**Product:** four-wheeled flat-top mobile platform

**Who needs it and why**
- Public research institutes and utilities carry sensors, computers and small robot arms over paved sites. They need one base for many payloads.
- They buy by tender and keep vehicles for years, so worn units must be exchangeable on site.

**Goals**
- Payload 80 kg, speed 1.5 m/s, 48 V supply.
- 7 hours of inspection duty per charge.
- Travels forwards, sideways and diagonally, and turns round in a 1.0 m corridor.
- With full load: climbs 12° ramps and a 40 mm kerb.
- Stops within 1 m from full speed on the level. Has an emergency stop, and once parked stays on a 12° ramp without power.
- Driven by the user's computer over CAN, or by radio handset.

**Limits**
- At most 850 mm long, and 650 mm wide in any driving state.
- Payload surface no higher than 400 mm.
- At most 80 kg with battery.
- At least 60 mm clear of the ground, wheels excepted.
- Outdoor use, IP54.

**Must fit**
- Users' hammer nuts for 10 mm slots, 19.5 mm long.
- Payload supply: 48 V, at least 300 W, still live after an emergency stop.

**Service**
- Battery charged in place, and exchanged with the payload mounted.
- A wheel exchanged with hand tools, without rewiring.

**Volume and maker**
- 300 vehicles a year.
- The maker is a mid-sized vehicle builder with its own assembly, machining and fabrication. Its suppliers offer castings, forgings, mouldings, composites, pressings, profiles, printed parts, gears, rubber, electronics and coatings.

---

**What the wheels must do**

I budget 64 kg for the vehicle. With 80 kg on top that is 144 kg, or 1,413 N, so 353 N a wheel. The wheel radius is 95 mm.

- 12° ramp: 1,413 × sin 12° / 4 × 0.095 = 7.0 N m a wheel.
- 40 mm kerb, worst at the rear axle: the edge lies 77.5 mm ahead of it, so each rear wheel carries 706 − 706 × 165.5 / 408.5 = 420 N. With the front axle pulling, that takes 420 × 0.0775 / (1 + 55/95) = 20.6 N m, and the vehicle's tilt adds to it.
- Side grip at a friction of 0.8: 282 N a wheel.

**Going sideways and fitting round the wheels**

1. **Every wheel is driven and steered through ±90°.** Fixed wheels that skid round lose: they cannot go sideways, and spinning costs 282 × 243 / 312 × 0.095 = 21 N m a wheel. Roller wheels go sideways, but their free rollers do badly on kerbs.

2. **The steering axes stand at x = ±243 and y = ±182 mm.** Each wheel sweeps a circle of 102 mm radius. That leaves 282 mm between the front and rear circles and 160 mm between left and right. A 365 mm battery laid lengthwise could not come out between the wheels, so it lies across the middle, with the electronics above it.

3. **The frame is a central spine.** A ladder frame would have to squeeze into the same 160 mm. The spine is a 40 × 40 × 2 steel tube. If it alone carried the payload at mid-wheelbase, it would see 785 × 486 / 4 / 3,470 = 27 MPa. Two 4 mm bulkheads at each axle carry the suspension, and their wings carry the payload rails.

**Torque inside a 54 mm tyre**

4. **Each wheel holds a geared hub motor.** The motor gives 4.8 N m from a 20 mm stack. Direct drive of the same diameter would need 20.6 / (30 / 4.43) × 20 = 61 mm of stack for the kerb, even at peak, more than the tyre's width. A sun of 21 teeth, three planets of 36 and a ring of 93, with the carrier held, give 93/21 = 4.43. The wheel is rated at 20 N m, with 30 at peak. At 700 rpm the motor gives 1.57 m/s.

5. **The axle is 42CrMo4, 20 mm across with a 9 mm bore for the cable.** The wheel's weight and side grip give 353 × 0.041 + 282 × 0.095 = 41 N m at the clamping flat, about 63 MPa. The outer bearing puts (353 × 22.5 + 282 × 95) / 70.5 = 493 N on the 12.8 mm neck, at a lever of 30 mm: about 72 MPa in bending, besides the drive's twist. Two M6 screws and a clamp hold it, so the wheel comes off quickly.

**Steering with a cable through the middle**

6. **A hollow strain wave reducer of 50:1 with a frameless motor sits on each steering axis.** An in-line planetary gearmotor is taller and leaves no way for the wheel's cable, which would then swing outside.
   - Torque: turning a loaded tyre at rest takes an estimated 7 N m; the unit is rated at 16.
   - Speed: 4,000 / 50 = 80 rpm, well above the 180° a second that I set.
   - Tilt: 282 × 0.216 + 353 × 0.014 = 66 N m from side grip and weight; the crossed roller bearing takes 124.
   - A tube fixed to the leg lines the fast-turning shaft, so the cores only twist by ±90°. A dowel stops the leg at ±95°.

**Keeping four wheels on the ground**

7. **Two equal arms, 80 mm long and 60 apart, carry each corner.** A rigid frame would leave one wheel light on uneven paving. A single 80 mm arm would tilt the steering axis by 13° at full bump; parallel arms keep it upright. Travel is 5 mm down and 18 up. The damper lies on the diagonal and moves 0.6 times as far as the wheel, so its spring, 73 N/mm under load, gives 73 × 0.36 = 26 N/mm there.

**A flat top that takes the users' nuts**

8. **Two slotted aluminium rails, not the deck, carry the payload.** Their screws pass through the 2 mm deck into the bulkheads. With the whole payload at mid-span on one rail the stress is about 36 MPa.

**Power, stopping and standing still**

9. **The pack is 48 V, 24 Ah, 1,152 Wh.** It slides in from the side onto guide pins and a blind-mating socket, and a slam latch holds it. A rear socket charges it in place.

10. **The wheels park in an X, without brakes.** The worst 12° slope runs along a diagonal, where two tyres do most of the holding: 294 / (2 × 0.96) = 153 N sideways on each, a friction of 0.44. Two stop buttons on each end panel brake the vehicle at 0.25 g and steer it into the X; with buttons at the rear only, someone in front would have to reach over 700 mm across it. Their heads are red, on yellow discs 40 mm across, as ISO 13850 asks; black heads would be lost on the black panels. After 1.5 s, hardware cuts the drive power.

**How 300 a year shapes the pieces**

- Frame plates, bay, box, doors and panels: laser-cut sheet, bent where needed, which takes no dedicated tools. Pivot holes are reamed in line after welding.
- Arms (2,400 a year), steering housings and legs (1,200 each): slices of extrusion, machined where they mate.
- Wheel shells and covers (1,200 each): gravity die cast A356, turned at the seats. The tyre is moulded onto the shell.
- Suns and planets: hobbed and case-hardened. Ring gears: broached C45.
- Side covers: vacuum-formed ASA, with 3° of draft. Rail ends: moulded ASA, with 1°.
- Bumper brackets: 5 mm S355, to take the push of all four wheels.
- Bought: motors, reducers, bearings, seals, dampers, battery, connectors, contactor, brake resistor, buttons with their yellow discs, and radio.

**Cables that move**

Two 6 mm cables run from the box to each corner in loops with 24 mm bends, four diameters, to take the spring travel. The wheel's own lead unplugs at the leg. The leads of the deck and both end panels plug into the box from outside; the front panel's shares the deck's plug.

**Assembly**

1. Weld the frame, bay and box; ream, tap and coat.
2. Build hub motors and steering units; join them as corners.
3. Fit the battery's socket, ejector and glands, then hang arms, dampers and corners on the frame.
4. Fit boards, power units and sockets; plug in the corners.
5. Join end panels and rail ends to the deck, connect its two plugs, lower it and bolt the rails through it.
6. Fit nose covers, side covers and bumpers.
7. Slide in the battery, close the doors and store the steering zeros.

To change a wheel, remove the cable guard, pull the plug and undo two clamp screws.

**Check against the brief**

The model that follows still lacks the wheel brakes that I call for under the trade-offs; it can't be released without them.

| Target | Verdict |
|---|---|
| 300 a year | Processes suit it; not costed |
| 80 kg payload | Not yet shown; the spine and rails see 27 and 36 MPa, of about 235 and 170 at yield, but the axle with its twist and notches, the bulkhead wings and the arms have to be worked out, then load-tested |
| 1.5 m/s, 48 V | Met; 1.57 m/s at motor speed |
| 7 hours | Not yet shown; the pack allows 165 W on average, payload, brakes and scanners included, but 300 W of payload alone would empty it in 3.8 hours, so the duty must be agreed with the buyers and summed before the test |
| All directions, 1.0 m corridor | Met; spins in 890 mm |
| 12° ramp | Met; 7.0 of 20 N m |
| 40 mm kerb | To be tested; 20.6 N m before tilt, against 20 rated and 30 peak, and with all wheels pulling alike the front tyres need a friction of 217 / 286 = 0.76, which the tilt lifts past the 0.8 assumed; a drive split that leans on the rear motors has to be worked out first |
| Stop within 1 m | 1.5² / (2 × 2.45) = 0.46 m; to be tested |
| Emergency stop | Not yet met: without wheel brakes nothing holds the vehicle on a slope if power fails before the wheels are parked; the function of the four buttons is to be tested |
| Parked on 12° without power | Met where friction exceeds 0.44 |
| CAN and radio | Provided; to be tested |
| Length 850 mm | Met; 750 |
| Width 650 mm | Met; 506 straight, about 567 as the wheels swing |
| Payload surface 400 mm | Met; 343 |
| Mass 80 kg | To be weighed; the budget is 64 kg, but the pieces may sum nearer 70 before brakes, which raises the wheel loads above by 4%; they must then be reworked |
| Clearance 60 mm | Met; 71 under the clamp screws, 77 under the body at full bump |
| IP54 | To be tested |
| Hammer nuts | Met; slot 10 wide, 20.5 inside |
| Payload supply | Met; 10 A fuse, 480 W, live after a stop |
| Battery and wheel service | Met; each battery door has two screws. Other worn units are screwed and plugged in, but an end panel stands in the way of each corner's upper pivot screws, so the payload and deck may have to come off first; exchange on site is to be tried |

**Trade-offs, and what must change before release**

- There is no mechanical brake. If power fails before the wheels are parked, shorted motors slow the vehicle to a creep but do not hold it on a slope. Each hub motor needs a spring-applied brake, held open by power, of well over 7.0 / 4.43 = 1.6 N m; its room in the wheel and its cores through the steering axis have to be worked out.
- The bumpers are rigid and have no contact switch, so a user whose computer drives the vehicle among people must add safety scanners that watch every direction of travel and trigger the stop from further off than the 0.46 m it takes, plus the way covered while they react. So that nobody has to cut into the wiring, two volt-free contacts of the scanners' safety relay join both stop loops at a socket on the front panel, whose cap bridges the loops while no scanners are fitted. Scanners add cost and draw on the 165 W; whether the buyers will fit them has still to be asked.
- Full payload settles the springs by about 8 mm, leaving some 10 mm of bump travel, the last 5.5 mm of it on the rubber stop.
- The deck plug stands 30 mm above the rails, so a payload plate there needs a cut-out.

design.py (build123d, millimetres) builds the pieces and their assembly, and ends with product, the parts list, where each made piece names the folder of its shop programs. Its other words: bodies: what moves as one, the first standing still; joins: how the copies of a body hold; joints: a tree, each at 0 in the pose drawn; stops: copies that meet at the end of a range; loops: pins that close a linkage; couples: gears, screws, belts and cables; rolls: how it runs on the floor; springs: their two ends; cables: drawn only; order: each copy with the way it comes from, and how far; show: about six seconds of the product at work; along: threaded on before the wire is fixed; bends: pressed aside as the other moves; carries: the load of its use; yearly: how many are made in a year; spec: the ratings, loads, sizes and flows of such a product; drives: what moves each axis; tools: tool points with their payload. Part 1 of 4:

FILE: design.py
"""Four-wheel-steered flat-top mobile platform: 48 V, 80 kg payload, 1.5 m/s. The front is at -x."""

import math

from build123d import *


# Axes
STEER_X, STEER_Y = 243, 182
STEER_RANGE = 90
TYRE_R = 95
WHEEL_IN = 17  # from the steering axis inboard to the wheel's own zero
ARM_L = 80
ARM_IN_Y = 45
ARM_LOW_Z, ARM_HIGH_Z = 219, 279
ARM_DROOP, ARM_TOUCH, ARM_BUMP = 3.5, 9, 13  # degrees; from ARM_TOUCH on the rubber stop is squeezed, by 45% where the damper's stroke ends
KNUCKLE_Y = ARM_IN_Y + ARM_L - STEER_Y  # the outer pivots, from the steering axis

# Deck, rails and end panels
SKIN_T = 2
DECK_X, DECK_Y, DECK_Z = 330, 214, 323
FRAME_TOP = DECK_Z - SKIN_T
POST_X, SOCKET_HOLE = -189, 20.3
SOCKET_NECK, SOCKET_BACK = 12, 22  # how far a round socket stands out of its panel, and behind it
POST_LUG, POST_LUG_Z = (8, 5, 5), 39
RAIL_X, RAIL_Y, RAIL_W, RAIL_H, RAIL_WALL = 296, 169, 50, 20, 2.5
SLOT_W, SLOT_INSIDE, SLOT_LIP, SLOT_DEEP, SLOT_FLOOR = 10, 20.5, 3, 10, 3  # takes slot-10 hammer nuts, 19.5 long
RAIL_HALF = RAIL_X - 0.5  # it lies with play between its two ends
RAIL_BOLTS_X, RAIL_SCREW_M = (179, 275), 5  # tapped in the bulkheads after welding, from one template
WEDGE_L, WEDGE_TOE, WEDGE_WALL = DECK_X - RAIL_X, 2, 2
WEDGE_DRAFT = 1  # its sides lean, to leave the mould
WEDGE_NOTCH = (3, 28)
WEDGE_SCREW_X, WEDGE_SCREW_PITCH, WEDGE_BOSS, WEDGE_PILOT, WEDGE_PILOT_DEEP = 11.5, 28, 6, 2.35, 12
PANEL_LIP_X = 294
PANEL_BROW, PANEL_CHIN = (331.5, FRAME_TOP), (346, 261)
PANEL_TUCK, PANEL_TUCK_L = 33, 40  # angle from upright and length of the part under the chin
STOP_Y, STOP_DOWN, STOP_HOLE = 185, 24, 16.2
STOP_DISC_BORE, STOP_DISC_D, STOP_DISC_T = 21, 40, 0.5  # yellow, round the button's collar and clear of the brow's bend
POWER_Y, POWER_DOWN, POWER_HOLE = -90, 38, 19.2
CHARGE_Y = 90  # in the front panel, the scanners' socket sits there
NOSE_T = 1.5
NOSE_FOOT_X, NOSE_FOOT_Y, NOSE_FOOT_Z = 311, 81, 168
NOSE_LEAN, NOSE_FLARE = 11.5, 33
NOSE_BACK_X, NOSE_FLAP, NOSE_BOLT_X, NOSE_BOLT_S = 297, (6, 42), 303, 19
NOSE_LIP_L, NOSE_SCREW_Y, NOSE_SCREW_DOWN = 32, 70, 28

# Side covers
COVER_RIM_Y, COVER_FACE_Y, COVER_WALL = 214.3, 239, 2.3
COVER_DRAFT = 3  # the rim leans, to come off its forming tool
COVER_OUTLINE = [(154, 186), (188, 222), (330, 222), (351.5, 260), (333, DECK_Z)]  # half of the rim, as x and z
COVER_BEVELS = [(3, 3), (5, 6), (2.5, 2), (12.5, 11), (13.5, 11), (9.5, 17)]  # width and depth at the edge before each corner, then at the top
COVER_SCREWS = [(189, 286), (156, 228)]
DIMPLE_D, DIMPLE_FLOOR, DIMPLE_DEEP, DIMPLE_WALL = 18, 10, 4.1, 2.4
RECESS_W, RECESS_L, RECESS_DEEP = 7, 26, 0.8
COVER_NOTCH_L, COVER_NOTCH_Y = 76, 231  # clears the steering housing

# Welded frame but for the bay's ends
SPINE_X, SPINE_Z, SPINE_W, SPINE_WALL = 299, 249, 40, 2
BULK_T, BULK_GAP = 4, 46  # the two bulkheads of an axle stand BULK_GAP from it
BULK_Y, WING_Y, WING_ROOT_Z, BULK_FLANGE = 63, 180, 285, 28
WING_RELIEF, WING_R = (125, 310), 100  # the y and z to which the wing rises, over the outer pivot and the steering housing, and the blend there
INNER_X, OUTER_X = STEER_X - BULK_GAP - BULK_T, STEER_X + BULK_GAP
BULK_NOTCH_Y, BULK_NOTCH_Z, BULK_NOTCH_R = 22, 283, 14  # the end panels' harnesses lie in these notches, and lift out with the deck
SPACER_W, KEEL_NOTCH, KEEL_NOTCH_PLAY = 24, 4, 0.2  # a spacer above and the keel's notches below set the gap between the bulkheads
OUTER_FOOT = (53, 142)
EAR_SPAN, EAR_TIP_X = (7, 31), 309
PIVOT_HOLE = 10.05
FRAME_T = 2
KEEL_Y, KEEL_Z, KEEL_TOP, KEEL_FLOOR_X, KEEL_BOW_Z = 50, 105, 200, 238, 142
BAY_X, BAY_Y, BAY_Z, BAY_TOP, BAY_FLANGE_X = 110, 203, 101, 207, 134
STOP_PLATE_Y, STOP_PLATE_H, STOP_PLATE_T = 170, 54, 4
LATCH_Z, LATCH_SIZE, LATCH_FLANGE, LATCH_FLANGE_T = 150, (44, 20, 18), 40, 2.5  # a slam latch, let into the corner of the pack's outer end
LATCH_SCREW_X, LATCH_SCREW_PITCH, LATCH_TRAVEL, LATCH_PLAY = 28, 29, 7, 0.1
PAWL_W, PAWL_T, PAWL_BACK, PAWL_L, PAWL_SLIDE = 12, 8, 7.5, 28, (15, 27)  # it lies PAWL_BACK behind the pack's end

# Battery doors and their cheeks
DOOR_X, DOOR_Z = 128, 95
DOOR_KNEE_Z, DOOR_TOP = 119, (231, 183)
DOOR_SCREW_X, DOOR_SCREW_Z = 117, 103.5
DOOR_SLOT = [(118, 10), (118, 30), (111, 30)]  # as x and distance above the knee
DOOR_SLOT_W = 5
PAD_X, PAD_Z, PAD_D, PAD_H = 80, 110, 12, 6  # two pads on the near door press the pack home, and are squeezed by 1
CHEEK_BACK_Y, CHEEK_STEP = 162, (188, 102)
CHEEK_HOLES, CHEEK_HOLE = [(169, 116), (186, 116)], 4

# Bumpers
BAR_X, BAR_Z, BAR_W, BAR_H, BAR_WALL, BAR_Y = 365, 142, 10, 30, 1.5, 240
BAR_VENT_Y, BAR_VENT_Z, BAR_VENT = 216, -4, 5
PLUG_H = 4
STRIP_D, STRIP_H, STRIP_Z, STRIP_WALL = 5, 20, 144, 1.5
BRACKET_Z, BRACKET_KNEE_X, BRACKET_SLOPE = 152, 324, 30
BRACKET_T, BRACKET_BEND_R, BRACKET_HEEL_X = 5, 10, 166  # bears the push of all four wheels
BRACKET_EDGE_X, BRACKET_ARM = 354, (74, 116)
BRACKET_WINDOWS = [[(350, 88), (350, 97), (339, 97), (335, 88)], [(350, 103), (350, 122), (333, 104)]]
BRACKET_EYE = (95, 6, 4.5)  # y and width of the window across the knee, and its reach beyond the bend
RAMP_SLOT = (63, 5, 44, 64)  # y, width, and from where to where down the ramp
RAMP_Y = 76
BRACKET_BOLTS = [(x, y) for x in (178, 224) for y in (-37, 37)]

# Electronics box and what it holds; the deck is its lid
BOX_T, BOX_X, BOX_Y, BOX_TOP = 1.5, BAY_FLANGE_X, 212, 317
BOX_FLOOR = BAY_TOP + BOX_T
BOX_SEAL_W, BOX_SEAL_H = 10, 6  # the box's rim squeezes it by a third
BOX_EAR_Y, BOX_EAR_Z, BOX_EAR_X = COVER_FACE_Y - DIMPLE_DEEP - DIMPLE_WALL, (219, 297), (166, 195.5)  # the ears hold the side covers
GLAND_M, GLAND_HOLE, GLAND_PITCH, GLAND_THREAD, GLAND_H, BATTERY_GLAND_Y = 12, 12.2, 26, 7, 21, 172
SOCKET_Z, HOOD_SOCKET_Y, STEERING_SOCKET_Y, WHEEL_SOCKET_Y = 292, 55, 89, 131
PLUG_AXIS, PLUG_TAIL = 24, 36  # an angled plug's cable leaves so far from the wall, and so far from the socket's axis
AERIAL_AT, AERIAL_HOLE = (0, 275), 6.5
BOARD_T, BOARD_HOLE, STANDOFF_L = 1.6, 3.2, 6
BOARD_Z = BAY_TOP + STANDOFF_L
DRIVER_SIZE, DRIVER_HOLES, DRIVER_AT = (110, 110), (100, 100), [(-67, 150), (67, 150)]
CONTROL_SIZE, CONTROL_AT = (200, 68), (13, 58)
CONTROL_HOLES = [(x, y) for x in (-95, -10, 95) for y in (-29, 29)]
DRIVER_PLUGS = {"wheel": (-24, 27), "steering": (24, 27), "wheel sensors": (-33, -49), "steering sensors": (31, -49), "power": (0, -38), "bus": (0, -49)}
CONTROL_PLUGS = {"battery": (34, -24), "contactor": (14, -24), "charge": (-27, -28), "coil": (-60, -28), "deck": (76, -26), "pack": (86, 6), "brake": (74, 27),
                 "stop 1": (-93, -17), "stop 2": (-93, -5), "switch": (-93, 6), "receiver": (-93, 17)}
CONTROL_FEEDS = [(-80, 27), (-48, 27), (12, 27), (44, 27)]  # a power plug for each driver
CONTROL_BUS_OFFSET = 15  # and its bus plug beside it
FUSE_AT, CONTACTOR_AT, RECEIVER_AT, RESISTOR_AT = (-62, 80), (65, 62), (-103, 58), (-51, 46)
FUSE_FEET, CONTACTOR_FEET, RECEIVER_FEET, RESISTOR_FEET = 76, 62, 48, 102
FUSE_STUDS, CONTACTOR_STUDS, FOOT_T = 30, 20, 3
PACK_X, PACK_FROM, PACK_TO, PACK_H, PACK_LEAD_IN = 107, -198, 167, 80, 4
PACK_MID_Z = BAY_Z + FRAME_T + PACK_H / 2 - 8  # height of socket and guide pins
GUIDE_X, GUIDE_D, GUIDE_L, GUIDE_PLAY = 75, 8, 24, 0.8
EJECT_X, EJECT_M, EJECT_L, EJECT_STROKE, EJECT_PRESSED = 50, 12, 28, 4, 3.5
SOCKET_NOSE, SOCKET_NOSE_L, SOCKET_SCREWS = (30, 14), 22, 46
POLE_D, POLE_L, POLE_PITCH = 5.7, 13, 12
DATA_PIN_D, DATA_PIN_L, DATA_PINS = 1.5, 10, (24, 6)

# Suspension arm and coil-over
ARM_HALF, ARM_GAP, ARM_EYE_R, ARM_WEB, ARM_BRIDGE = 44.8, 32, 10, 12, (15, 35)  # the bridge stays clear of the housing's extruded lugs at full bump
BUSH_BORE, BUSH_OD, BUSH_L, BUSH_FLANGE, BUSH_WALL = 10, 12, 9, 18, 1
PIVOT_D, PIVOT_INNER_L, PIVOT_OUTER_L = 9.97, 100, 90  # ISO 7379, shoulder 10
SHOCK_L = math.hypot(ARM_L, ARM_HIGH_Z - ARM_LOW_Z)
SHOCK_LONG, SHOCK_TOUCH, SHOCK_SHORT = (math.sqrt(SHOCK_L**2 - 2 * ARM_L * (ARM_HIGH_Z - ARM_LOW_Z) * math.sin(math.radians(a))) for a in (-ARM_DROOP, ARM_TOUCH, ARM_BUMP))
SLEEVE_PLAY, SHOCK_SEAT, SPRING_OD, SPRING_WIRE = 0.6, 21, 30, 4.5

# Steering unit; heights are above the floor
OUTPUT_Z = 207
SW_OD, SW_FT, SW_PCD, SW_N, SW_HOLE = 84, 7, 74, 12, 3.5  # strain wave reducer, hollow unit 17
SW_BODY, SW_DEPTH, SW_OUTZ, SW_L, SW_BORE, SW_SHAFT = 64, 28.5, 20, 56.5, 19, 24
SW_OUTD, SW_OPCD, SW_IND, SW_IPCD, SW_THREAD, SW_RATIO = 54, 40, 32, 25.5, 4.5, 50
SEAT_Z = OUTPUT_Z + SW_OUTZ
INPUT_Z = OUTPUT_Z - 1 + SW_L
SM_OD, SM_STACK, SM_LEN, SM_GAP_D, SM_GAP, SM_BORE, SM_RIM, SM_SLOTS, SM_POLES = 60, 10, 19, 43, 0.6, 33, 1.8, 18, 20  # frameless motor 60 x 10
STACK_Z = 265
HOUSING_R, HOUSING_Z, HOUSING_TOP, HOUSING_HOLE, HOUSING_SKIRT, STATOR_SEAT = 46, 209, 291, 58, 85, 60.05
LUG_IN, LUG_OUT, LUG_NOSE, LUG_STOCK = 19, 30.9, 10, 0.5  # the lugs are faced where the bushes bear
PORT_X, PORT_Y, PORT_Z, PORT_FLAT_Z = 42, 10, 281.5, 272  # two ports on each side, so that one housing serves all corners; those away from the box are plugged
CAP_D, CAP_PCD = 2 * PORT_X, 76  # the cap, the reducer and the leg are laid on with flange sealant
ENCODER_R, ENCODER_HALF, ENCODER_SCREW_R, ENCODER_SCREW_A, ENCODER_PLUG_R = (13, 28), 80, 21, 62, 23
ENCODER_Z = HOUSING_TOP + SKIN_T - STANDOFF_L
HUB_GRIP, HUB_SKIRT = 12, 4.5
HUB_PROFILE = [(SW_BORE / 2, 0), (SW_IND / 2 + 0.02, 0), (SW_IND / 2 + 0.02, -HUB_SKIRT + 0.5), (SW_IND / 2 + 0.52, -HUB_SKIRT), (18.5, -HUB_SKIRT), (18.5, 0.5),
               (SM_BORE / 2 - 0.02, 0.5), (SM_BORE / 2 - 0.02, HUB_GRIP - 0.5), (SM_BORE / 2 - 0.52, HUB_GRIP), (SW_BORE / 2, HUB_GRIP)]
TUBE_D, TUBE_BORE, TUBE_SEAT, TUBE_PRESS = 17.5, 13, 20, 0.03
MAGNET_D, MAGNET_BORE, MAGNET_H, MAGNET_Z = 24, 16, 5, 280.5  # 46 mT along and 122 across its rim at the sensor, which is trimmed for that ratio
LEG_W, LEG_IN, LEG_FACE, LEG_OUT, LEG_PLATE, LEG_FILLET = 62, -47, -25, 29, 10, 4
LEG_SPIGOT, LEG_SPIGOT_H, LEG_RELIEF, LEG_RELIEF_DEEP = 28.94, 0.8, 25, 1.5
DUCT_D, DUCT_Z = 6, 201.5  # the cores' way from the tube to the wheel's socket, whose gasket closes it
TUBE_FOOT, TUBE_TOP = DUCT_Z - DUCT_D / 2, MAGNET_Z + MAGNET_H
WHEEL_SOCKET_SCREWS, WHEEL_SOCKET_T, WHEEL_PLUG_Y, WHEEL_PLUG_Z, WHEEL_PLUG_L = 19, 2.5, -58, 193, 48
PEG_D, PEG_L, PEG_DEEP, PEG_R, PEG_ANGLE, PEG_SWING, PEG_TRACK = 6, 20, 14, 44, -65, 95, 8
PEG_HOLE = PEG_D - 0.02
AXLE_FLAT, CLAMP_GAP, CLAMP_T, CLAMP_L, CLAMP_PITCH = 8, 0.5, 10, 58, 38
GUARD_T, GUARD_W, GUARD_Y, GUARD_Z, GUARD_SCREW_X = 1.5, 26, -71, (100, 194), 23

# Hub motor
RIM_R, RIM_A = 79, (4, 58)
DOME_R, DOME_A, CROWN_R, CROWN_A = 63, 77.5, 42, 88
CROWN_RINGS = [(13.5, 3, 2), (30, 2, 1)]  # radius, width and depth
RIM_HOLES, RIM_HOLE_R, WHEEL_PHASE = [(5, 5, 180), (2, 2, 270)], 72, 30  # each hole's diameter, depth and angle
LID_R, LID_A, LID_SCREW_R, LID_HUB_R, LID_HUB_A = 76, (1, 6), 71, 26, (-6, 14.5)
TYRE_SHOULDERS = (4, 7)
MODULE, SUN_TEETH, PLANET_TEETH, RING_TEETH, BACKLASH = 1, 21, 36, 93, 0.1
ORBIT = MODULE * (SUN_TEETH + PLANET_TEETH) / 2
GEAR_A, RING_R = (56, 68), 54
PRESS, JOURNAL = 0.04, 0.006  # over size: press seats, which are knurled where they lie in aluminium, and k5 journals
PLANET_SEAT_R = (22 - 0.01) / 2  # M7 in steel, for the turning outer ring of a 608, which is C3 as both its rings sit tight
ROTOR_SEAT_R, SHELL_SEAT_R, LID_SEAT_R = (24 - 0.02) / 2, (26 - 0.02) / 2, (42 - 0.025) / 2  # N7 in aluminium, tight to 80 C, and with retaining compound: 6802, 6000 and 6004, all C3
PLANET_PIN_R, ROTOR_PIN_R, SHELL_PIN_R, LID_PIN_R = ((d + JOURNAL) / 2 for d in (8, 15, 10, 20))
CARRIER_A, CARRIER_T, CARRIER_HEX, CARRIER_LOBE = 68.5, 6, 11, 8.5
OUTER_BEARING_A, INNER_BEARING_A, ROTOR_BEARING_A, PLANET_BEARING_A = 75, 2.5, 39, 58.5
STATOR_R, STATOR_BORE_R, STATOR_A, STATOR_TEETH, MAGNET_POLES = 54, 32, (16, 36), 18, 20
YOKE_R = (58, 61.5)
HALL_FIRST, HALL_STEP = 30, 60  # every third slot, which is 240 electrical degrees
AXLE_END, AXLE_BORE, AXLE_PORT, AXLE_PORT_A, AXLE_NOTCH = -33, 9, 7, 19.5, (-28, -10)
SHANK_R, AXLE_SEAL_A, END_FLOAT = 19.97 / 2, -24, 0.2
AXLE_PROFILE = [(9, AXLE_END), (SHANK_R, AXLE_END + 3), (SHANK_R, INNER_BEARING_A - 0.5), (LID_PIN_R, INNER_BEARING_A), (LID_PIN_R, LID_HUB_A[1]), (12.5, LID_HUB_A[1]), (12.5, 24),
                (11 + PRESS / 2, 24), (11 + PRESS / 2, 37.5), (10.5, 38), (8.75, 38), (8.75, ROTOR_BEARING_A), (ROTOR_PIN_R, ROTOR_BEARING_A), (ROTOR_PIN_R, 48.6), (7.1, 49), (6.4, 49),
                (6.4, OUTER_BEARING_A), (SHELL_PIN_R, OUTER_BEARING_A), (SHELL_PIN_R, 82.5), (4.5, 83)]
SHELL_INSIDE = [(LID_R + 0.5, RIM_A[0]), (LID_R, RIM_A[0] + 0.5), (LID_R, LID_A[1]), (67, LID_A[1]), (67, 7.6), (64, 7.6), (64, 51), (58, 51), (RING_R, 55), (RING_R, GEAR_A[1]), (50, GEAR_A[1]),
                (42, 76), (13.5, 76), (SHELL_SEAT_R, 76.5), (SHELL_SEAT_R, 83 + END_FLOAT), (11, 83 + END_FLOAT), (11, 84)]
SHELL_OUTSIDE = [(CROWN_R, CROWN_A), (DOME_R, DOME_A), (DOME_R, RIM_A[1] + 2), (DOME_R + 2, RIM_A[1]), (RIM_R, RIM_A[1]), (RIM_R, RIM_A[0])]
LID_INSIDE = [(21.5, LID_HUB_A[1]), (LID_SEAT_R, LID_HUB_A[1] - 0.5), (LID_SEAT_R, INNER_BEARING_A), (17.5, INNER_BEARING_A), (17.5, LID_HUB_A[0] + 1), (18, LID_HUB_A[0])]
LID_BACK = [(LID_HUB_R - 3, LID_HUB_A[0]), (LID_HUB_R + 4, LID_A[0]), (LID_R - 1, LID_A[0]), (LID_R - 0.03, LID_A[0] + 1)]
LID_FRONT = [(LID_HUB_R - 1, LID_HUB_A[1]), (LID_HUB_R, LID_HUB_A[1] - 1), (LID_HUB_R, LID_A[1] + 2), (LID_HUB_R + 2, LID_A[1]), (LID_R - 0.5, LID_A[1]), (LID_R - 0.03, LID_A[1] - 0.5)]
STATOR_HUB_INSIDE = [(11.5, 24), (11, 24.5), (11, 38)]
STATOR_HUB_OUTSIDE = [(STATOR_BORE_R - 0.5, 24), (STATOR_BORE_R - 0.02, 24.5), (STATOR_BORE_R - 0.02, STATOR_A[1]), (34, STATOR_A[1]), (34, 38)]
DISC_INSIDE = [(12.5, ROTOR_BEARING_A), (ROTOR_SEAT_R, ROTOR_BEARING_A + 0.5), (ROTOR_SEAT_R, 49), (10.5, 49), (10.5, 50), (9, 50), (9, GEAR_A[0])]
DISC_FRONT = [(16, ROTOR_BEARING_A), (16, 44), (YOKE_R[0] - 0.5, 44), (YOKE_R[0] - 0.02, 44.5), (YOKE_R[0] - 0.02, 47), (YOKE_R[1], 47), (YOKE_R[1], 49)]
DISC_BACK = [(15, GEAR_A[0]), (15, 51), (17, 49)]
DISC_WINDOW, DISC_WINDOW_R = 24, 38
SUN_BORE, SUN_STUB, SUN_STUB_A = 13.3, 18 + PRESS, 50
PLANET_A, PLANET_LIP = (56.5, 67.5), 19
PIN_PROFILE = [(3.6, 56.4), (PLANET_PIN_R, 56.8), (PLANET_PIN_R, 57.6), (3.8, 57.6), (3.8, PLANET_BEARING_A), (PLANET_PIN_R, PLANET_BEARING_A), (PLANET_PIN_R, 65.5), (6, 65.5), (6, CARRIER_A),
               (4 + PRESS / 2, CARRIER_A), (4 + PRESS / 2, 74), (3.6, CARRIER_A + CARRIER_T)]

PITCH = {3: 0.5, 4: 0.7, 5: 0.8, 6: 1, 8: 1.25}
CLEAR = {3: 3.4, 4: 4.5, 5: 5.5, 6: 6.6}
CLINCH = {4: (5.4, 7.9, 2), 6: (8.7, 11, 4)}  # shank, body and height of a self-clinching nut
STANDOFF_D = 4.2
UP, DOWN = (Align.CENTER, Align.CENTER, Align.MIN), (Align.CENTER, Align.CENTER, Align.MAX)


def sin(a):
    return math.sin(math.radians(a))


def cos(a):
    return math.cos(math.radians(a))


def tan(a):
    return math.tan(math.radians(a))


def polar(r, count, start=0):
    return [(r * cos(start + 360 * k / count), r * sin(start + 360 * k / count)) for k in range(count)]


def both_sides(half):
    """A whole outline from its half at +u."""
    return [*half, *[(-u, v) for u, v in reversed(half)]]


def prism(plane, outline, amount, mode=Mode.ADD, both=False, radius=0):
    """Extrudes a polygon into the part that is being built."""
    with BuildSketch(plane) as face:
        Polygon(*outline, align=None)
        if radius:
            fillet(face.vertices(), radius)
    extrude(face.sketch, amount, dir=plane.z_dir, both=both, mode=mode)


def turned(profile, mode=Mode.ADD):
    """Revolves a profile of radius and height about z."""
    with BuildSketch(Plane.XZ) as face:
        Polygon(*profile, align=None)
    revolve(face.sketch, Axis.Z, mode=mode)


def drilled(d, depth):
    Cylinder(d / 2, depth, align=DOWN, mode=Mode.SUBTRACT)


def tapped(m, depth):
    drilled(m, depth)
    drilled(m - PITCH[m], depth + 3 * PITCH[m])


def bent(plane, corners, t):
    """The section of a sheet that lies to the left of the line through corners; each bend has an inner radius of t."""
    line = [Vector(p) for p in corners]
    lefts = [Vector(a.Y - b.Y, b.X - a.X).normalized() for a, b in zip(line, line[1:])]
    other = [p + (m + n) * (t / (1 + m.dot(n))) for p, m, n in zip(line, lefts[:1] + lefts, lefts + lefts[-1:])]
    with BuildSketch(plane) as face:
        Polygon(*line, *reversed(other), align=None)
        for p, q, m, n in zip(line[1:], other[1:], lefts, lefts[1:]):
            outer, inner = (p, q) if m.cross(n).Z > 0 else (q, p)
            fillet(face.vertices().sort_by_distance(inner)[0], t)
            fillet(face.vertices().sort_by_distance(outer)[0], 2 * t)
    return face.sketch


def fold(wall, start, end, angle, t, radius=None):
    """Adds a bend to the edge of the sheet on wall, which lies left of start to end. Gives the plane of the next wall, with y away from the bend."""
    a, b = wall.from_local_coords(start), wall.from_local_coords(end)
    along, up, radius = (b - a).normalized(), wall.z_dir, radius or t
    hinge = Axis(a + up * (radius + t), -along) if angle > 0 else Axis(a - up * radius, along)
    revolve(Face(Wire.make_polygon([a, b, b + up * t, a + up * t])), hinge, abs(angle))
    return Plane(hinge.position + ((a + b) / 2 - hinge.position).rotate(Axis((0, 0, 0), hinge.direction), abs(angle)), -along, up.rotate(Axis((0, 0, 0), hinge.direction), abs(angle)))


def tab(wall, width, length, t):
    prism(wall, [(-width / 2, 0), (width / 2, 0), (width / 2, length), (-width / 2, length)], t)


def holes(plane, places, d, t):
    with Locations(plane.offset(t)):
        with Locations(*places):
            drilled(d, t)


SIDE = Plane((0, 0, 0), (1, 0, 0), (0, -1, 0))  # sketches in x and z

# ---------------------------------------------------------------- frame


def make_spine():
    with BuildPart() as spine:
        with BuildSketch(Plane.YZ):
            RectangleRounded(SPINE_W, SPINE_W, 2 * SPINE_WALL)
            RectangleRounded(SPINE_W - 2 * SPINE_WALL, SPINE_W - 2 * SPINE_WALL, SPINE_WALL, mode=Mode.SUBTRACT)
        extrude(amount=SPINE_X, both=True)
    return spine.part


BULK_EDGE = FRAME_TOP - 2 * BULK_T  # where the top flange's bend begins
WING = [(BULK_Y, WING_ROOT_Z), WING_RELIEF, (WING_Y, WING_RELIEF[1]), (WING_Y, BULK_EDGE)]
ARM_PIVOTS = [(y, z) for y in (-ARM_IN_Y, ARM_IN_Y) for z in (ARM_LOW_Z, ARM_HIGH_Z)]
SPINE_WINDOW = (SPINE_Z, SPINE_W + 0.3, SPINE_W + 0.3, 2 * SPINE_WALL)


def bulkhead_web(foot):
    """The plate, from half of its foot up to the wings, which carry the rails."""
    with BuildSketch(Plane.YZ) as web:
        Polygon(*both_sides([*foot, *WING]), align=None)
        fillet([web.vertices().sort_by_distance((*corner, 0))[0] for corner in both_sides([WING_RELIEF])], WING_R)
    extrude(web.sketch, BULK_T, dir=Plane.YZ.z_dir)


def bulkhead_top():
    """The flange under the deck, on both sides of the notch."""
    for start, end in ((WING_Y, BULK_NOTCH_Y), (-BULK_NOTCH_Y, -WING_Y)):
        tab(fold(Plane.YZ, (start, BULK_EDGE), (end, BULK_EDGE), -90, BULK_T), start - end, BULK_FLANGE - 2 * BULK_T, BULK_T)


def bulkhead_openings(window, x, rail_bolt_x):
    """The ways for spine and harness, a window as middle, width, height and radius, and the holes for pivots and rail screws."""
    with BuildSketch(Plane.YZ) as cuts:
        for z, wide, high, radius in [SPINE_WINDOW, (FRAME_TOP, 2 * BULK_NOTCH_Y, 2 * (FRAME_TOP - BULK_NOTCH_Z), BULK_NOTCH_R), window]:
            with Locations((0, z)):
                RectangleRounded(wide, high, radius)
        with Locations(*ARM_PIVOTS):
            Circle(PIVOT_HOLE / 2)
    extrude(cuts.sketch, BULK_T, mode=Mode.SUBTRACT)
    holes(Plane.XY.offset(FRAME_TOP - BULK_T), [(rail_bolt_x - x, y) for y in (-RAIL_Y, RAIL_Y)], RAIL_SCREW_M, BULK_T)


def make_inner_bulkhead():
    inside, floor, shoulder = KEEL_Y - FRAME_T - 0.1, KEEL_Z + FRAME_T, KEEL_TOP - KEEL_NOTCH
    with BuildPart() as plate:
        bulkhead_web([(inside - 3, floor), (inside, floor + 3), (inside, shoulder), (BULK_Y, shoulder)])
        bulkhead_top()
        bulkhead_openings((162, 60, 76, 7), INNER_X, RAIL_BOLTS_X[0])
    return plate.part


def make_bulkhead_spacer():
    with BuildPart() as spacer:
        Box(2 * BULK_GAP, SPACER_W, BULK_T, align=UP)
    return spacer.part


def on_flare(s, inward):
    """The y and z of a place s up the nose cover's flared side, and so far inside it."""
    return NOSE_FOOT_Y + s * sin(NOSE_FLARE) - inward * cos(NOSE_FLARE), NOSE_FOOT_Z + s * cos(NOSE_FLARE) + inward * sin(NOSE_FLARE)


def nose_bolts(x=0, inward=0):
    y, z = on_flare(NOSE_BOLT_S, inward)
    return [Location(Plane((NOSE_BOLT_X - x, side * y, z), (1, 0, 0), (0, side * cos(NOSE_FLARE), -sin(NOSE_FLARE)))) for side in (-1, 1)]


def make_outer_bulkhead():
    low, high = (on_flare(s, NOSE_T + 2 * BULK_T) for s in EAR_SPAN)
    with BuildPart() as plate:
        bulkhead_web([OUTER_FOOT, low, high, (BULK_Y, ARM_LOW_Z + 7)])
        bulkhead_top()
        for start, end in ((low, high), ((-high[0], high[1]), (-low[0], low[1]))):  # ears for the nose cover
            tab(fold(Plane.YZ, start, end, 90, BULK_T), EAR_SPAN[1] - EAR_SPAN[0], EAR_TIP_X - OUTER_X - 2 * BULK_T, BULK_T)
        bulkhead_openings((184, 60, 44, 7), OUTER_X, RAIL_BOLTS_X[1])
        with Locations(*nose_bolts(OUTER_X, NOSE_T)):
            drilled(4, BULK_T)
    return plate.part


def make_keel():
    with BuildPart() as keel:
        extrude(bent(Plane.YZ.offset(BAY_X), [(-KEEL_Y, KEEL_TOP), (-KEEL_Y, KEEL_Z), (KEEL_Y, KEEL_Z), (KEEL_Y, KEEL_TOP)], FRAME_T), OUTER_X - BAY_X)
        prism(SIDE, [(KEEL_FLOOR_X, KEEL_Z), (OUTER_X, KEEL_Z), (OUTER_X, KEEL_BOW_Z), (KEEL_FLOOR_X, KEEL_Z + 4 * FRAME_T)], KEEL_Y, Mode.SUBTRACT, both=True)
        with Locations((INNER_X + BULK_T, 0, KEEL_TOP)):
            Box(BULK_T + KEEL_NOTCH_PLAY, 2 * KEEL_Y, KEEL_NOTCH, align=(Align.MAX, Align.CENTER, Align.MAX), mode=Mode.SUBTRACT)
        holes(Plane.XY.offset(KEEL_Z), BRACKET_BOLTS, CLINCH[6][0], FRAME_T)
    return keel.part


def make_bay():
    under = BAY_TOP - FRAME_T
    with BuildPart() as bay:
        extrude(bent(SIDE, [(-BAY_FLANGE_X, under), (-BAY_X, under), (-BAY_X, BAY_Z), (BAY_X, BAY_Z), (BAY_X, under), (BAY_FLANGE_X, under)], FRAME_T), BAY_Y, both=True)
        with Locations((-BAY_X, PACK_FROM + PAWL_BACK, LATCH_Z)):  # the ejector holds the pawl against this window's outer edge
            Box(FRAME_T, PAWL_T + 2, PAWL_W + 2, align=(Align.MIN, Align.MIN, Align.CENTER), mode=Mode.SUBTRACT)
    return bay.part


DOOR_LEAN = math.degrees(math.atan2(DOOR_TOP[0] - BAY_Y - FRAME_T, DOOR_TOP[1] - DOOR_KNEE_Z))


def make_right_cheek():
    wall = Plane.YZ.offset(DOOR_X - FRAME_T)
    edge, knee, top = BAY_Y - 2 * FRAME_T, DOOR_KNEE_Z - FRAME_T, DOOR_TOP[1] - 3
    face = [(BAY_Y - 0.4 + (z - DOOR_KNEE_Z) * tan(DOOR_LEAN), z) for z in (DOOR_KNEE_Z + 1, top)]
    with BuildPart() as cheek:
        prism(wall, [(edge, DOOR_Z), (edge, knee), (edge - FRAME_T, knee), (edge - FRAME_T, DOOR_KNEE_Z + 1), *face, (COVER_RIM_Y - 4, top), (COVER_RIM_Y - 4, BAY_TOP - FRAME_T - 4),
                     (BAY_Y, BAY_TOP - FRAME_T), (CHEEK_BACK_Y, BAY_TOP - FRAME_T), (CHEEK_BACK_Y, CHEEK_STEP[1]), CHEEK_STEP, (CHEEK_STEP[0], DOOR_Z)], FRAME_T)
        tab(fold(wall, (edge, DOOR_Z), (edge, knee), -90, FRAME_T), knee - DOOR_Z, DOOR_X - 2 * FRAME_T - BAY_X - 0.3, FRAME_T)
        holes(wall, CHEEK_HOLES, CHEEK_HOLE, FRAME_T)
        holes(SIDE.offset(-BAY_Y), [(DOOR_SCREW_X, DOOR_SCREW_Z)], CLINCH[4][0], FRAME_T)
    return cheek.part


def make_left_cheek():
    return mirror(make_right_cheek(), Plane.YZ)


def make_battery_stop():
    """Lies in x and height above the socket's middle; z points at the pack."""
    half, floor = BAY_X - FRAME_T - 0.1, BAY_Z + FRAME_T - PACK_MID_Z
    with BuildPart() as plate:
        prism(Plane.XY, both_sides([(half - 3, floor), (half, floor + 3), (half, floor + STOP_PLATE_H)]), STOP_PLATE_T)
        with BuildSketch():
            RectangleRounded(SOCKET_NOSE[0] + 0.6, SOCKET_NOSE[1] + 0.6, 2)
        extrude(amount=STOP_PLATE_T, mode=Mode.SUBTRACT)
        holes(Plane.XY, [(-GUIDE_X, 0), (GUIDE_X, 0)], GUIDE_D, STOP_PLATE_T)
        holes(Plane.XY, [(-SOCKET_SCREWS / 2, 0), (SOCKET_SCREWS / 2, 0)], 4, STOP_PLATE_T)
        holes(Plane.XY, [(EJECT_X, 0)], EJECT_M + 1, STOP_PLATE_T)
    return plate.part


# ---------------------------------------------------------------- skin


def make_door():
    face = BAY_Y + FRAME_T
    with BuildPart() as door:
        extrude(bent(Plane.YZ, [(face, DOOR_Z), (face, DOOR_KNEE_Z), DOOR_TOP], FRAME_T), DOOR_X, both=True)
        holes(SIDE.offset(-face), [(-DOOR_SCREW_X, DOOR_SCREW_Z), (DOOR_SCREW_X, DOOR_SCREW_Z)], CLEAR[4], FRAME_T)
        with BuildSketch(Plane((0, face, DOOR_KNEE_Z), (1, 0, 0), (0, -cos(DOOR_LEAN), sin(DOOR_LEAN)))):  # L-shaped slot
            for a, b in zip(DOOR_SLOT, DOOR_SLOT[1:]):
                SlotCenterPoint(((a[0] + b[0]) / 2, (a[1] + b[1]) / 2), b, DOOR_SLOT_W)
        extrude(amount=FRAME_T, mode=Mode.SUBTRACT)
    return door.part


RAIL_BOLTS = [(end * x, side * RAIL_Y) for side in (-1, 1) for end in (-1, 1) for x in RAIL_BOLTS_X]
WEDGE_SCREWS = [(RAIL_X + WEDGE_SCREW_X, side * RAIL_Y + way * WEDGE_SCREW_PITCH / 2) for side in (-1, 1) for way in (-1, 1)]


def make_deck():
    with BuildPart() as deck:
        Box(2 * DECK_X, 2 * DECK_Y, SKIN_T, align=UP)
        holes(Plane.XY, RAIL_BOLTS, CLEAR[5], SKIN_T)
        holes(Plane.XY, [(end * x, y) for x, y in WEDGE_SCREWS for end in (-1, 1)], CLEAR[3], SKIN_T)
        holes(Plane.XY, [(POST_X, 0)], SOCKET_HOLE, SKIN_T)
    return deck.part


RAIL_OUTLINE = both_sides([(RAIL_W / 2, 0), (RAIL_W / 2, RAIL_H), (SLOT_W / 2, RAIL_H), (SLOT_W / 2, RAIL_H - SLOT_LIP), (SLOT_INSIDE / 2, RAIL_H - SLOT_LIP),
                           (SLOT_INSIDE / 2, RAIL_H - SLOT_DEEP), (SLOT_W / 2, RAIL_H - SLOT_DEEP), (SLOT_W / 2, SLOT_FLOOR)])
RAIL_VOIDS = [[(side * u, v) for u, v in [(SLOT_W / 2 + RAIL_WALL, RAIL_WALL), (RAIL_W / 2 - RAIL_WALL, RAIL_WALL), (RAIL_W / 2 - RAIL_WALL, RAIL_H - RAIL_WALL),
                                          (SLOT_INSIDE / 2 + RAIL_WALL, RAIL_H - RAIL_WALL), (SLOT_INSIDE / 2 + RAIL_WALL, RAIL_H - SLOT_DEEP - RAIL_WALL),
                                          (SLOT_W / 2 + RAIL_WALL, RAIL_H - SLOT_DEEP - RAIL_WALL)]] for side in (-1, 1)]
RAIL_CORNER = 0.8


def make_rail():
    with BuildPart() as rail:
        prism(Plane.YZ, RAIL_OUTLINE, RAIL_HALF, both=True, radius=RAIL_CORNER)
        for void in RAIL_VOIDS:
            prism(Plane.YZ, void, RAIL_HALF, Mode.SUBTRACT, both=True, radius=RAIL_CORNER)
        holes(Plane.XY, [(end * x, 0) for end in (-1, 1) for x in RAIL_BOLTS_X], CLEAR[5], SLOT_FLOOR)
    return rail.part


def wedge(wall, toe):
    """The rail end's body, so far inside its skin."""
    slope = math.degrees(math.atan2(RAIL_H - WEDGE_TOE, WEDGE_L))
    with BuildPart() as body:
        with BuildSketch():
            with Locations((wall, 0)):
                Rectangle(WEDGE_L - wall - toe, RAIL_W - 2 * wall, align=(Align.MIN, Align.CENTER))
        extrude(amount=RAIL_H + 1, taper=WEDGE_DRAFT)
        split(bisect_by=Plane((0, 0, RAIL_H - wall / cos(slope)), z_dir=(sin(slope), 0, cos(slope))), keep=Keep.BOTTOM)
    return body.part


def make_rail_end():
    with BuildPart() as end:
        add(wedge(0, 0))
        with BuildPart(mode=Mode.SUBTRACT) as hollow:
            add(wedge(WEDGE_WALL, WEDGE_NOTCH[0] + WEDGE_WALL / 2))
            fillet(hollow.edges().filter_by(lambda e: e.center().Z > 1), 0.8)
        with BuildPart():
            with GridLocations(0, WEDGE_SCREW_PITCH, 1, 2):
                with Locations((WEDGE_SCREW_X, 0)):
                    Cone(WEDGE_BOSS / 2, WEDGE_BOSS / 2 + RAIL_H * tan(WEDGE_DRAFT), RAIL_H, align=UP)
            add(wedge(WEDGE_WALL / 2, 1), mode=Mode.INTERSECT)
        with GridLocations(0, WEDGE_SCREW_PITCH, 1, 2):
            with Locations((WEDGE_SCREW_X, 0)):
                Cone(WEDGE_PILOT / 2, WEDGE_PILOT / 2 - WEDGE_PILOT_DEEP * tan(0.6), WEDGE_PILOT_DEEP, align=UP, mode=Mode.SUBTRACT)
        with Locations((WEDGE_L, 0, 1.2)):  # notch in the toe
            Box(2 * WEDGE_NOTCH[0], WEDGE_NOTCH[1], RAIL_H, align=UP, mode=Mode.SUBTRACT)
    return end.part


PANEL_LEAN = math.degrees(math.atan2(PANEL_CHIN[0] - PANEL_BROW[0], PANEL_BROW[1] - PANEL_CHIN[1]))
PANEL_FACE = Plane((PANEL_BROW[0], 0, PANEL_BROW[1]), (0, 1, 0), (cos(PANEL_LEAN), 0, sin(PANEL_LEAN)))  # its outside; y runs up it from the brow
PANEL_UNDER = Plane((PANEL_CHIN[0], 0, PANEL_CHIN[1]), (0, 1, 0), (cos(PANEL_TUCK), 0, -sin(PANEL_TUCK)))  # the same, from the chin
NOSE_SCREWS = [(side * NOSE_SCREW_Y, -NOSE_SCREW_DOWN) for side in (-1, 1)]
STOPS = [(side * STOP_Y, -STOP_DOWN) for side in (-1, 1)]


def make_front_panel():
    end = (PANEL_CHIN[0] - PANEL_TUCK_L * sin(PANEL_TUCK), PANEL_CHIN[1] - PANEL_TUCK_L * cos(PANEL_TUCK))
    with BuildPart() as panel:
        extrude(bent(SIDE, [end, PANEL_CHIN, PANEL_BROW, (PANEL_LIP_X, FRAME_TOP)], SKIN_T), DECK_Y, both=True)
        holes(Plane.XY.offset(FRAME_TOP - SKIN_T), WEDGE_SCREWS, CLEAR[3], SKIN_T)
        holes(PANEL_UNDER.offset(-SKIN_T), NOSE_SCREWS, CLINCH[4][0], SKIN_T)
        holes(PANEL_FACE.offset(-SKIN_T), STOPS, STOP_HOLE, SKIN_T)
        holes(PANEL_FACE.offset(-SKIN_T), [(CHARGE_Y, -POWER_DOWN)], SOCKET_HOLE, SKIN_T)
    return panel.part


def make_rear_panel():
    with BuildPart() as panel:
        add(make_front_panel())
        holes(PANEL_FACE.offset(-SKIN_T), [(POWER_Y, -POWER_DOWN)], POWER_HOLE, SKIN_T)
    return panel.part


def make_nose_cover():
    t = NOSE_T
    face = Plane((NOSE_FOOT_X, 0, NOSE_FOOT_Z), (0, -1, 0), (-cos(NOSE_LEAN), 0, sin(NOSE_LEAN)))  # its outside, with z inward
    lip = PANEL_UNDER.offset(t)
    crease = (lip.origin - face.origin).dot(lip.z_dir) / face.y_dir.dot(lip.z_dir)
    lip_angle, floor_angle = PANEL_TUCK - NOSE_LEAN, 90 - NOSE_LEAN
    flap_angle = math.degrees(math.acos(sin(NOSE_LEAN) * sin(NOSE_FLARE)))
    low, high = 2 * t * tan(floor_angle / 2), crease - t * tan(lip_angle / 2)
    flare = math.degrees(math.atan(tan(NOSE_FLARE) * cos(NOSE_LEAN)))  # as it lies on the leaning face

    def side(v, inward=0):
        return NOSE_FOOT_Y + v * tan(flare) - inward / cos(flare), v

    back = 2 * t * tan(flap_angle / 2)
    start, end, floor = side(NOSE_FLAP[0], back), side(NOSE_FLAP[1], back), NOSE_FOOT_Y - 5
    with BuildPart() as nose:
        prism(face, both_sides([(floor, low), (floor, low + t), start, end, side(high, back)]), t)
        tab(fold(face, (-floor, low), (floor, low), floor_angle, t), 2 * floor, NOSE_FOOT_X - NOSE_BACK_X - low, t)
        top = side(high, back)[0]
        tab(fold(face, (top, high), (-top, high), -lip_angle, t), 2 * top, NOSE_LIP_L, t)
        for a, b in ((start, end), ((-end[0], end[1]), (-start[0], start[1]))):
            flap = fold(face, a, b, flap_angle, t)
            half = math.dist(a, b) / 2
            reach = [(u, (NOSE_BACK_X - flap.from_local_coords((u, 0)).X) / flap.y_dir.X) for u in (half, -half)]
            prism(flap, [(-half, 0), (half, 0), *reach], t)
        holes(PANEL_UNDER, NOSE_SCREWS, CLEAR[4] + 0.5, t)
        with Locations(*nose_bolts()):
            drilled(CLEAR[4], t)
    return nose.part


def cover_slab(wall, skirt):
    """The side cover's faceted slab, so far inside its skin and so far on past its rim."""
    rim = [Vector(p) for p in both_sides(COVER_OUTLINE)]
    bevels = COVER_BEVELS + COVER_BEVELS[-2:0:-1]
    lefts = [Vector(a.Y - b.Y, b.X - a.X).normalized() for a, b in zip(rim[-1:] + rim, rim)]

    def drafted(y):
        return (y - COVER_RIM_Y) * tan(COVER_DRAFT) + wall / cos(COVER_DRAFT)

    def bevelled(y, wide, deep):
        return wide - (COVER_FACE_Y - y) * wide / deep + wall * math.hypot(1, wide / deep)

    breaks = {COVER_RIM_Y + (drafted(COVER_RIM_Y) - bevelled(COVER_RIM_Y, w, d)) / (w / d - tan(COVER_DRAFT)) for w, d in bevels}
    sections = []
    for y in [COVER_RIM_Y - skirt, *sorted(y for y in breaks if y < COVER_FACE_Y - wall), COVER_FACE_Y - wall]:
        insets = [max(drafted(y), bevelled(y, *bevel)) for bevel in bevels]
        corners = []
        for p, m, n, i, j in zip(rim, lefts, lefts[1:] + lefts, insets, insets[1:] + insets):
            corners.append(p + Vector(i * n.Y - j * m.Y, j * m.X - i * n.X) / m.cross(n).Z)
        sections.append(Face(Wire.make_polygon([(p.X, y, p.Y) for p in corners])))
    with BuildPart() as slab:
        loft(sections, ruled=True)
    return slab.part


def cover_body(wall, skirt=0):
    facets = cover_slab(0, 0).faces()
    noses = [facets.sort_by_distance((end * COVER_OUTLINE[3][0], COVER_FACE_Y, COVER_SCREWS[0][1]))[0] for end in (-1, 1)]
    with BuildPart() as body:
        add(cover_slab(wall, skirt))
        for facet in noses:  # a shallow recess in each nose facet
            with BuildSketch(Plane(facet.center(), facet.edges().sort_by(SortBy.LENGTH)[-1] % 0, facet.normal_at()).offset(-wall)):
                RectangleRounded(RECESS_L + wall, RECESS_W + wall, 1.5)
            extrude(amount=-RECESS_DEEP, taper=30, mode=Mode.SUBTRACT)
        flank = (DIMPLE_D - DIMPLE_FLOOR) / 2 / DIMPLE_DEEP
        grown = wall * (math.hypot(1, flank) - flank)
        with Locations(*[Location((end * x, COVER_FACE_Y - wall, z), (-90, 0, 0)) for x, z in COVER_SCREWS for end in (-1, 1)]):
            Cone(DIMPLE_FLOOR / 2 + grown, DIMPLE_D / 2 + grown, DIMPLE_DEEP + wall * (DIMPLE_WALL / COVER_WALL - 1), align=DOWN, mode=Mode.SUBTRACT)
    return body.part


def make_side_cover():
    with BuildPart() as cover:
        add(cover_body(0))
        add(cover_body(COVER_WALL), mode=Mode.SUBTRACT)
        holes(SIDE.offset(-COVER_FACE_Y), [(end * x, z) for x, z in COVER_SCREWS for end in (-1, 1)], CLEAR[4] + 0.5, DIMPLE_DEEP + DIMPLE_WALL)
        with Locations(*[(end * STEER_X, COVER_RIM_Y, COVER_OUTLINE[1][1]) for end in (-1, 1)]):
            Box(COVER_NOTCH_L, 2 * (COVER_NOTCH_Y - COVER_RIM_Y), 6 * COVER_WALL, mode=Mode.SUBTRACT)
    return cover.part

def make_bumper_bracket():
    t, r, (arm_in, arm_out) = BRACKET_T, BRACKET_BEND_R, BRACKET_ARM
    front = BAR_X - BAR_W / 2
    shelf = Plane.XY.offset(BRACKET_Z - t)
    knee = BRACKET_KNEE_X + (r + t) * tan(BRACKET_SLOPE / 2)
    ramp_l = (BRACKET_Z - KEEL_Z) / sin(BRACKET_SLOPE) - (2 * r + t) * tan(BRACKET_SLOPE / 2)
    eye_y, eye_w, eye_l = BRACKET_EYE
    slot_y, slot_w, slot_from, slot_to = RAMP_SLOT
    straps = [(arm_in, eye_y - eye_w / 2), (eye_y + eye_w / 2, arm_out)]
    with BuildPart() as bracket:
        with BuildSketch(shelf):
            with BuildLine():
                Polyline((BRACKET_EDGE_X, 166), (BRACKET_EDGE_X, BAR_Y - 2), (front, BAR_Y - 2), (front, 0), (BRACKET_EDGE_X, 0), (BRACKET_EDGE_X, arm_in - 4), (BRACKET_EDGE_X - 4, arm_in), (knee, arm_in), (knee, arm_out))
                ThreePointArc((knee, arm_out), (346, 139), (BRACKET_EDGE_X, 166))  # follows the sweep of the tyre
            make_face()
            for window in BRACKET_WINDOWS:
                with BuildSketch(mode=Mode.SUBTRACT) as cut:
                    Polygon(*window, align=None)
                    fillet(cut.vertices(), 1.5)
            with Locations((knee, eye_y)):
                SlotOverall(2 * eye_l, eye_w, mode=Mode.SUBTRACT)
            mirror(about=Plane.XZ)
        extrude(amount=t)
        for low, high in straps + [(-high, -low) for low, high in straps]:
            ramp = fold(shelf, (knee, high), (knee, low), -BRACKET_SLOPE, t, r)
        ramp = ramp.shift_origin((ramp.origin.X, 0, ramp.origin.Z))
        with BuildSketch(ramp):
            with BuildLine():
                Polyline((arm_out, 0), (arm_in, 0), (arm_in - 3, 23), (63, 36), (52, 48), (40, 39), (0, 39), (0, ramp_l), (RAMP_Y, ramp_l), (RAMP_Y, 62))
                ThreePointArc((RAMP_Y, 62), (90, 29), (arm_out, 0))
            make_face()
            with Locations((eye_y, 0)):
                SlotOverall(2 * eye_l, eye_w, rotation=90, mode=Mode.SUBTRACT)
            with Locations((slot_y, (slot_from + slot_to) / 2)):
                SlotOverall(slot_to - slot_from, slot_w, rotation=90, mode=Mode.SUBTRACT)
            mirror(about=Plane.YZ)
        extrude(amount=t)
        foot = fold(ramp, (RAMP_Y, ramp_l), (-RAMP_Y, ramp_l), BRACKET_SLOPE, t, r)
        heel = foot.origin.X - BRACKET_HEEL_X
        prism(foot, both_sides([(RAMP_Y, 0), (RAMP_Y, heel / 3), (KEEL_Y, heel)]), t)
        holes(Plane.XY.offset(KEEL_Z - t), BRACKET_BOLTS, CLEAR[6], t)
    return bracket.part


def make_bumper_bar():
    with BuildPart() as bar:
        with BuildSketch(SIDE):
            RectangleRounded(BAR_W, BAR_H, BAR_WALL + 0.5)
            RectangleRounded(BAR_W - 2 * BAR_WALL, BAR_H - 2 * BAR_WALL, 0.5, mode=Mode.SUBTRACT)
        extrude(amount=BAR_Y, both=True)
        holes(Plane.YZ.offset(-BAR_W / 2), [(-BAR_VENT_Y, BAR_VENT_Z), (BAR_VENT_Y, BAR_VENT_Z)], BAR_VENT, BAR_WALL)
    return bar.part


STRIP_OUTLINE = [(0, -STRIP_H / 2), (STRIP_D - 2, -STRIP_H / 2), (STRIP_D, 2 - STRIP_H / 2), (STRIP_D, STRIP_H / 2 - 2), (STRIP_D - 2, STRIP_H / 2), (0, STRIP_H / 2)]
STRIP_VOID = [(u, v * (STRIP_H / 2 - 2.5)) for u, v in ((STRIP_WALL, -1), (STRIP_D - STRIP_WALL, -1), (STRIP_D - STRIP_WALL, 1), (STRIP_WALL, 1))]


def make_bumper_strip():
    with BuildPart() as strip:
        prism(SIDE, STRIP_OUTLINE, BAR_Y, both=True)
        prism(SIDE, STRIP_VOID, BAR_Y, Mode.SUBTRACT, both=True)
    return strip.part


# ---------------------------------------------------------------- electronics box and boards


def corners_of(at, size):
    return [(at[0] + u * size[0] / 2, at[1] + v * size[1] / 2) for u in (-1, 1) for v in (-1, 1)]


def feet(at, pitch):
    return [(at[0] - pitch / 2, at[1]), (at[0] + pitch / 2, at[1])]


DRIVER_POSTS = [p for at in DRIVER_AT for p in corners_of(at, DRIVER_HOLES)]
CONTROL_POSTS = [(CONTROL_AT[0] + x, CONTROL_AT[1] + y) for x, y in CONTROL_HOLES]
POWER_NUTS = feet(FUSE_AT, FUSE_FEET) + feet(CONTACTOR_AT, CONTACTOR_FEET) + feet(RESISTOR_AT, RESISTOR_FEET)
RECEIVER_NUTS = [(RECEIVER_AT[0], RECEIVER_AT[1] + way * RECEIVER_FEET / 2) for way in (-1, 1)]
COVER_NUTS = [(end * x, z) for x, z in COVER_SCREWS for end in (-1, 1)]
BOX_POSTS = [(-x, -y) for x, y in DRIVER_POSTS + CONTROL_POSTS] + DRIVER_POSTS  # the near half's are turned about z
BOX_NUTS = [(-x, -y) for x, y in RECEIVER_NUTS] + POWER_NUTS
BATTERY_GLANDS = [(0, BATTERY_GLAND_Y + k * GLAND_PITCH) for k in (0, 1, -1)]  # plus, minus and data
MOTOR_SOCKETS = [(side * y, SOCKET_Z) for side in (-1, 1) for y in (WHEEL_SOCKET_Y, STEERING_SOCKET_Y)]


def make_box():
    floor = Plane.XY.offset(BAY_TOP)
    with BuildPart() as box:
        extrude(bent(Plane.YZ, [(-BOX_Y, BOX_TOP), (-BOX_Y, BAY_TOP), (BOX_Y, BAY_TOP), (BOX_Y, BOX_TOP)], BOX_T), BOX_X, both=True)
        holes(floor, BOX_POSTS, STANDOFF_D, BOX_T)
        holes(floor, BOX_NUTS, CLINCH[4][0], BOX_T)
        holes(floor, BATTERY_GLANDS, GLAND_HOLE, BOX_T)
        holes(SIDE.offset(BOX_Y - BOX_T), [AERIAL_AT], AERIAL_HOLE, BOX_T)
    return box.part


def box_wall(hood_socket_y):
    wall, edge, root, (low, high) = Plane.YZ.offset(BOX_X), BOX_EAR_Y - 2 * BOX_T, BOX_X + 2 * BOX_T, BOX_EAR_Z
    prism(wall, both_sides([(BOX_Y, BAY_TOP), (BOX_Y, low), (edge, low), (edge, high), (BOX_Y, high), (BOX_Y, BOX_TOP)]), BOX_T)
    for start, end, ear in (((edge, low), (edge, high), SIDE.offset(-BOX_EAR_Y)), ((-edge, high), (-edge, low), SIDE.offset(BOX_EAR_Y - BOX_T))):
        fold(wall, start, end, 90, BOX_T)
        prism(ear, [(root, low), (BOX_EAR_X[0], low), (BOX_EAR_X[1], high - 25), (BOX_EAR_X[1], high), (root, high)], BOX_T)
        holes(ear, COVER_SCREWS, CLINCH[4][0], BOX_T)
    with BuildSketch(wall) as window:
        with Locations((0, SPINE_Z)):
            RectangleRounded(*SPINE_WINDOW[1:])
    extrude(window.sketch, BOX_T, mode=Mode.SUBTRACT)
    holes(wall, [*MOTOR_SOCKETS, (hood_socket_y, SOCKET_Z)], SOCKET_HOLE, BOX_T)


def make_front_wall():
    with BuildPart() as sheet:
        box_wall(HOOD_SOCKET_Y)
    return sheet.part


def make_rear_wall():
    with BuildPart() as sheet:
        box_wall(-HOOD_SOCKET_Y)
    return sheet.part


def make_driver_board():
    with BuildPart() as board:
        Box(*DRIVER_SIZE, BOARD_T, align=UP)
        holes(Plane.XY, corners_of((0, 0), DRIVER_HOLES), BOARD_HOLE, BOARD_T)
    return board.part


def make_control_board():
    with BuildPart() as board:
        Box(*CONTROL_SIZE, BOARD_T, align=UP)
        holes(Plane.XY, CONTROL_HOLES, BOARD_HOLE, BOARD_T)
    return board.part


ENCODER_SCREWS = [(ENCODER_SCREW_R * cos(ENCODER_SCREW_A), side * ENCODER_SCREW_R * sin(ENCODER_SCREW_A)) for side in (-1, 1)]


def make_encoder_board():
    with BuildPart() as board:
        with BuildSketch(Plane.XZ.rotated((0, 0, -ENCODER_HALF))):
            with Locations((ENCODER_R[0], 0)):
                Rectangle(ENCODER_R[1] - ENCODER_R[0], BOARD_T, align=(Align.MIN, Align.MIN))
        revolve(axis=Axis.Z, revolution_arc=2 * ENCODER_HALF)
        holes(Plane.XY, ENCODER_SCREWS, BOARD_HOLE, BOARD_T)
    return board.part


# ---------------------------------------------------------------- suspension and steering


def arm_section():
    with BuildSketch(Plane.YZ) as section:
        with Locations((0, 0), (ARM_L, 0)):
            Circle(ARM_EYE_R)
        Rectangle(ARM_L, ARM_WEB, align=(Align.MIN, Align.CENTER))
        fillet(section.vertices().filter_by(lambda v: abs(abs(v.Y) - ARM_WEB / 2) < 0.01), 4)
    return section.sketch


ARM_CORNERS = (4.5, 6.5)
ARM_FORKS = [(-3 * ARM_EYE_R, ARM_BRIDGE[0]), (ARM_BRIDGE[1], ARM_L + 3 * ARM_EYE_R)]


def make_arm():
    """Its pivots lie along x, at y = 0 beside the bridge and at y = ARM_L."""
    with BuildPart() as arm:
        extrude(arm_section(), ARM_HALF, both=True)
        for (start, end), corner in zip(ARM_FORKS, ARM_CORNERS):
            prism(Plane.XY, both_sides([(ARM_GAP, start), (ARM_GAP, end)]), ARM_EYE_R, Mode.SUBTRACT, both=True, radius=corner)
        holes(Plane.YZ.offset(-ARM_HALF), [(0, 0), (ARM_L, 0)], BUSH_OD, 2 * ARM_HALF)
    return arm.part


def housing_section():
    with BuildSketch() as section:
        Circle(HOUSING_R)
        with GridLocations(LUG_IN + LUG_OUT + LUG_STOCK, 0, 2, 1):
            Rectangle(LUG_OUT + LUG_STOCK - LUG_IN, LUG_NOSE - KNUCKLE_Y, align=(Align.CENTER, Align.MAX))
        fillet(section.vertices().filter_by(lambda v: v.Y < -1), 1.5)
        Circle(HOUSING_HOLE / 2, mode=Mode.SUBTRACT)
    return section.sketch


FLANGE_SCREWS = polar(SW_PCD / 2, SW_N)
CAP_SCREWS = polar(CAP_PCD / 2, 4, 45)
PORTS = [(-PORT_Y, PORT_Z), (PORT_Y, PORT_Z)]
PEG_AT = (PEG_R * cos(PEG_ANGLE), PEG_R * sin(PEG_ANGLE))
PEG_TOP = OUTPUT_Z + PEG_L - PEG_DEEP
TRACK_HALF = PEG_SWING - math.degrees((PEG_TRACK - PEG_D) / 2 / PEG_R)
HOUSING_BORES = [(HOUSING_SKIRT, SEAT_Z), (SW_BODY, SEAT_Z + SW_DEPTH + 1.5), (STATOR_SEAT, STACK_Z + SM_STACK)]  # diameter, and how high it reaches
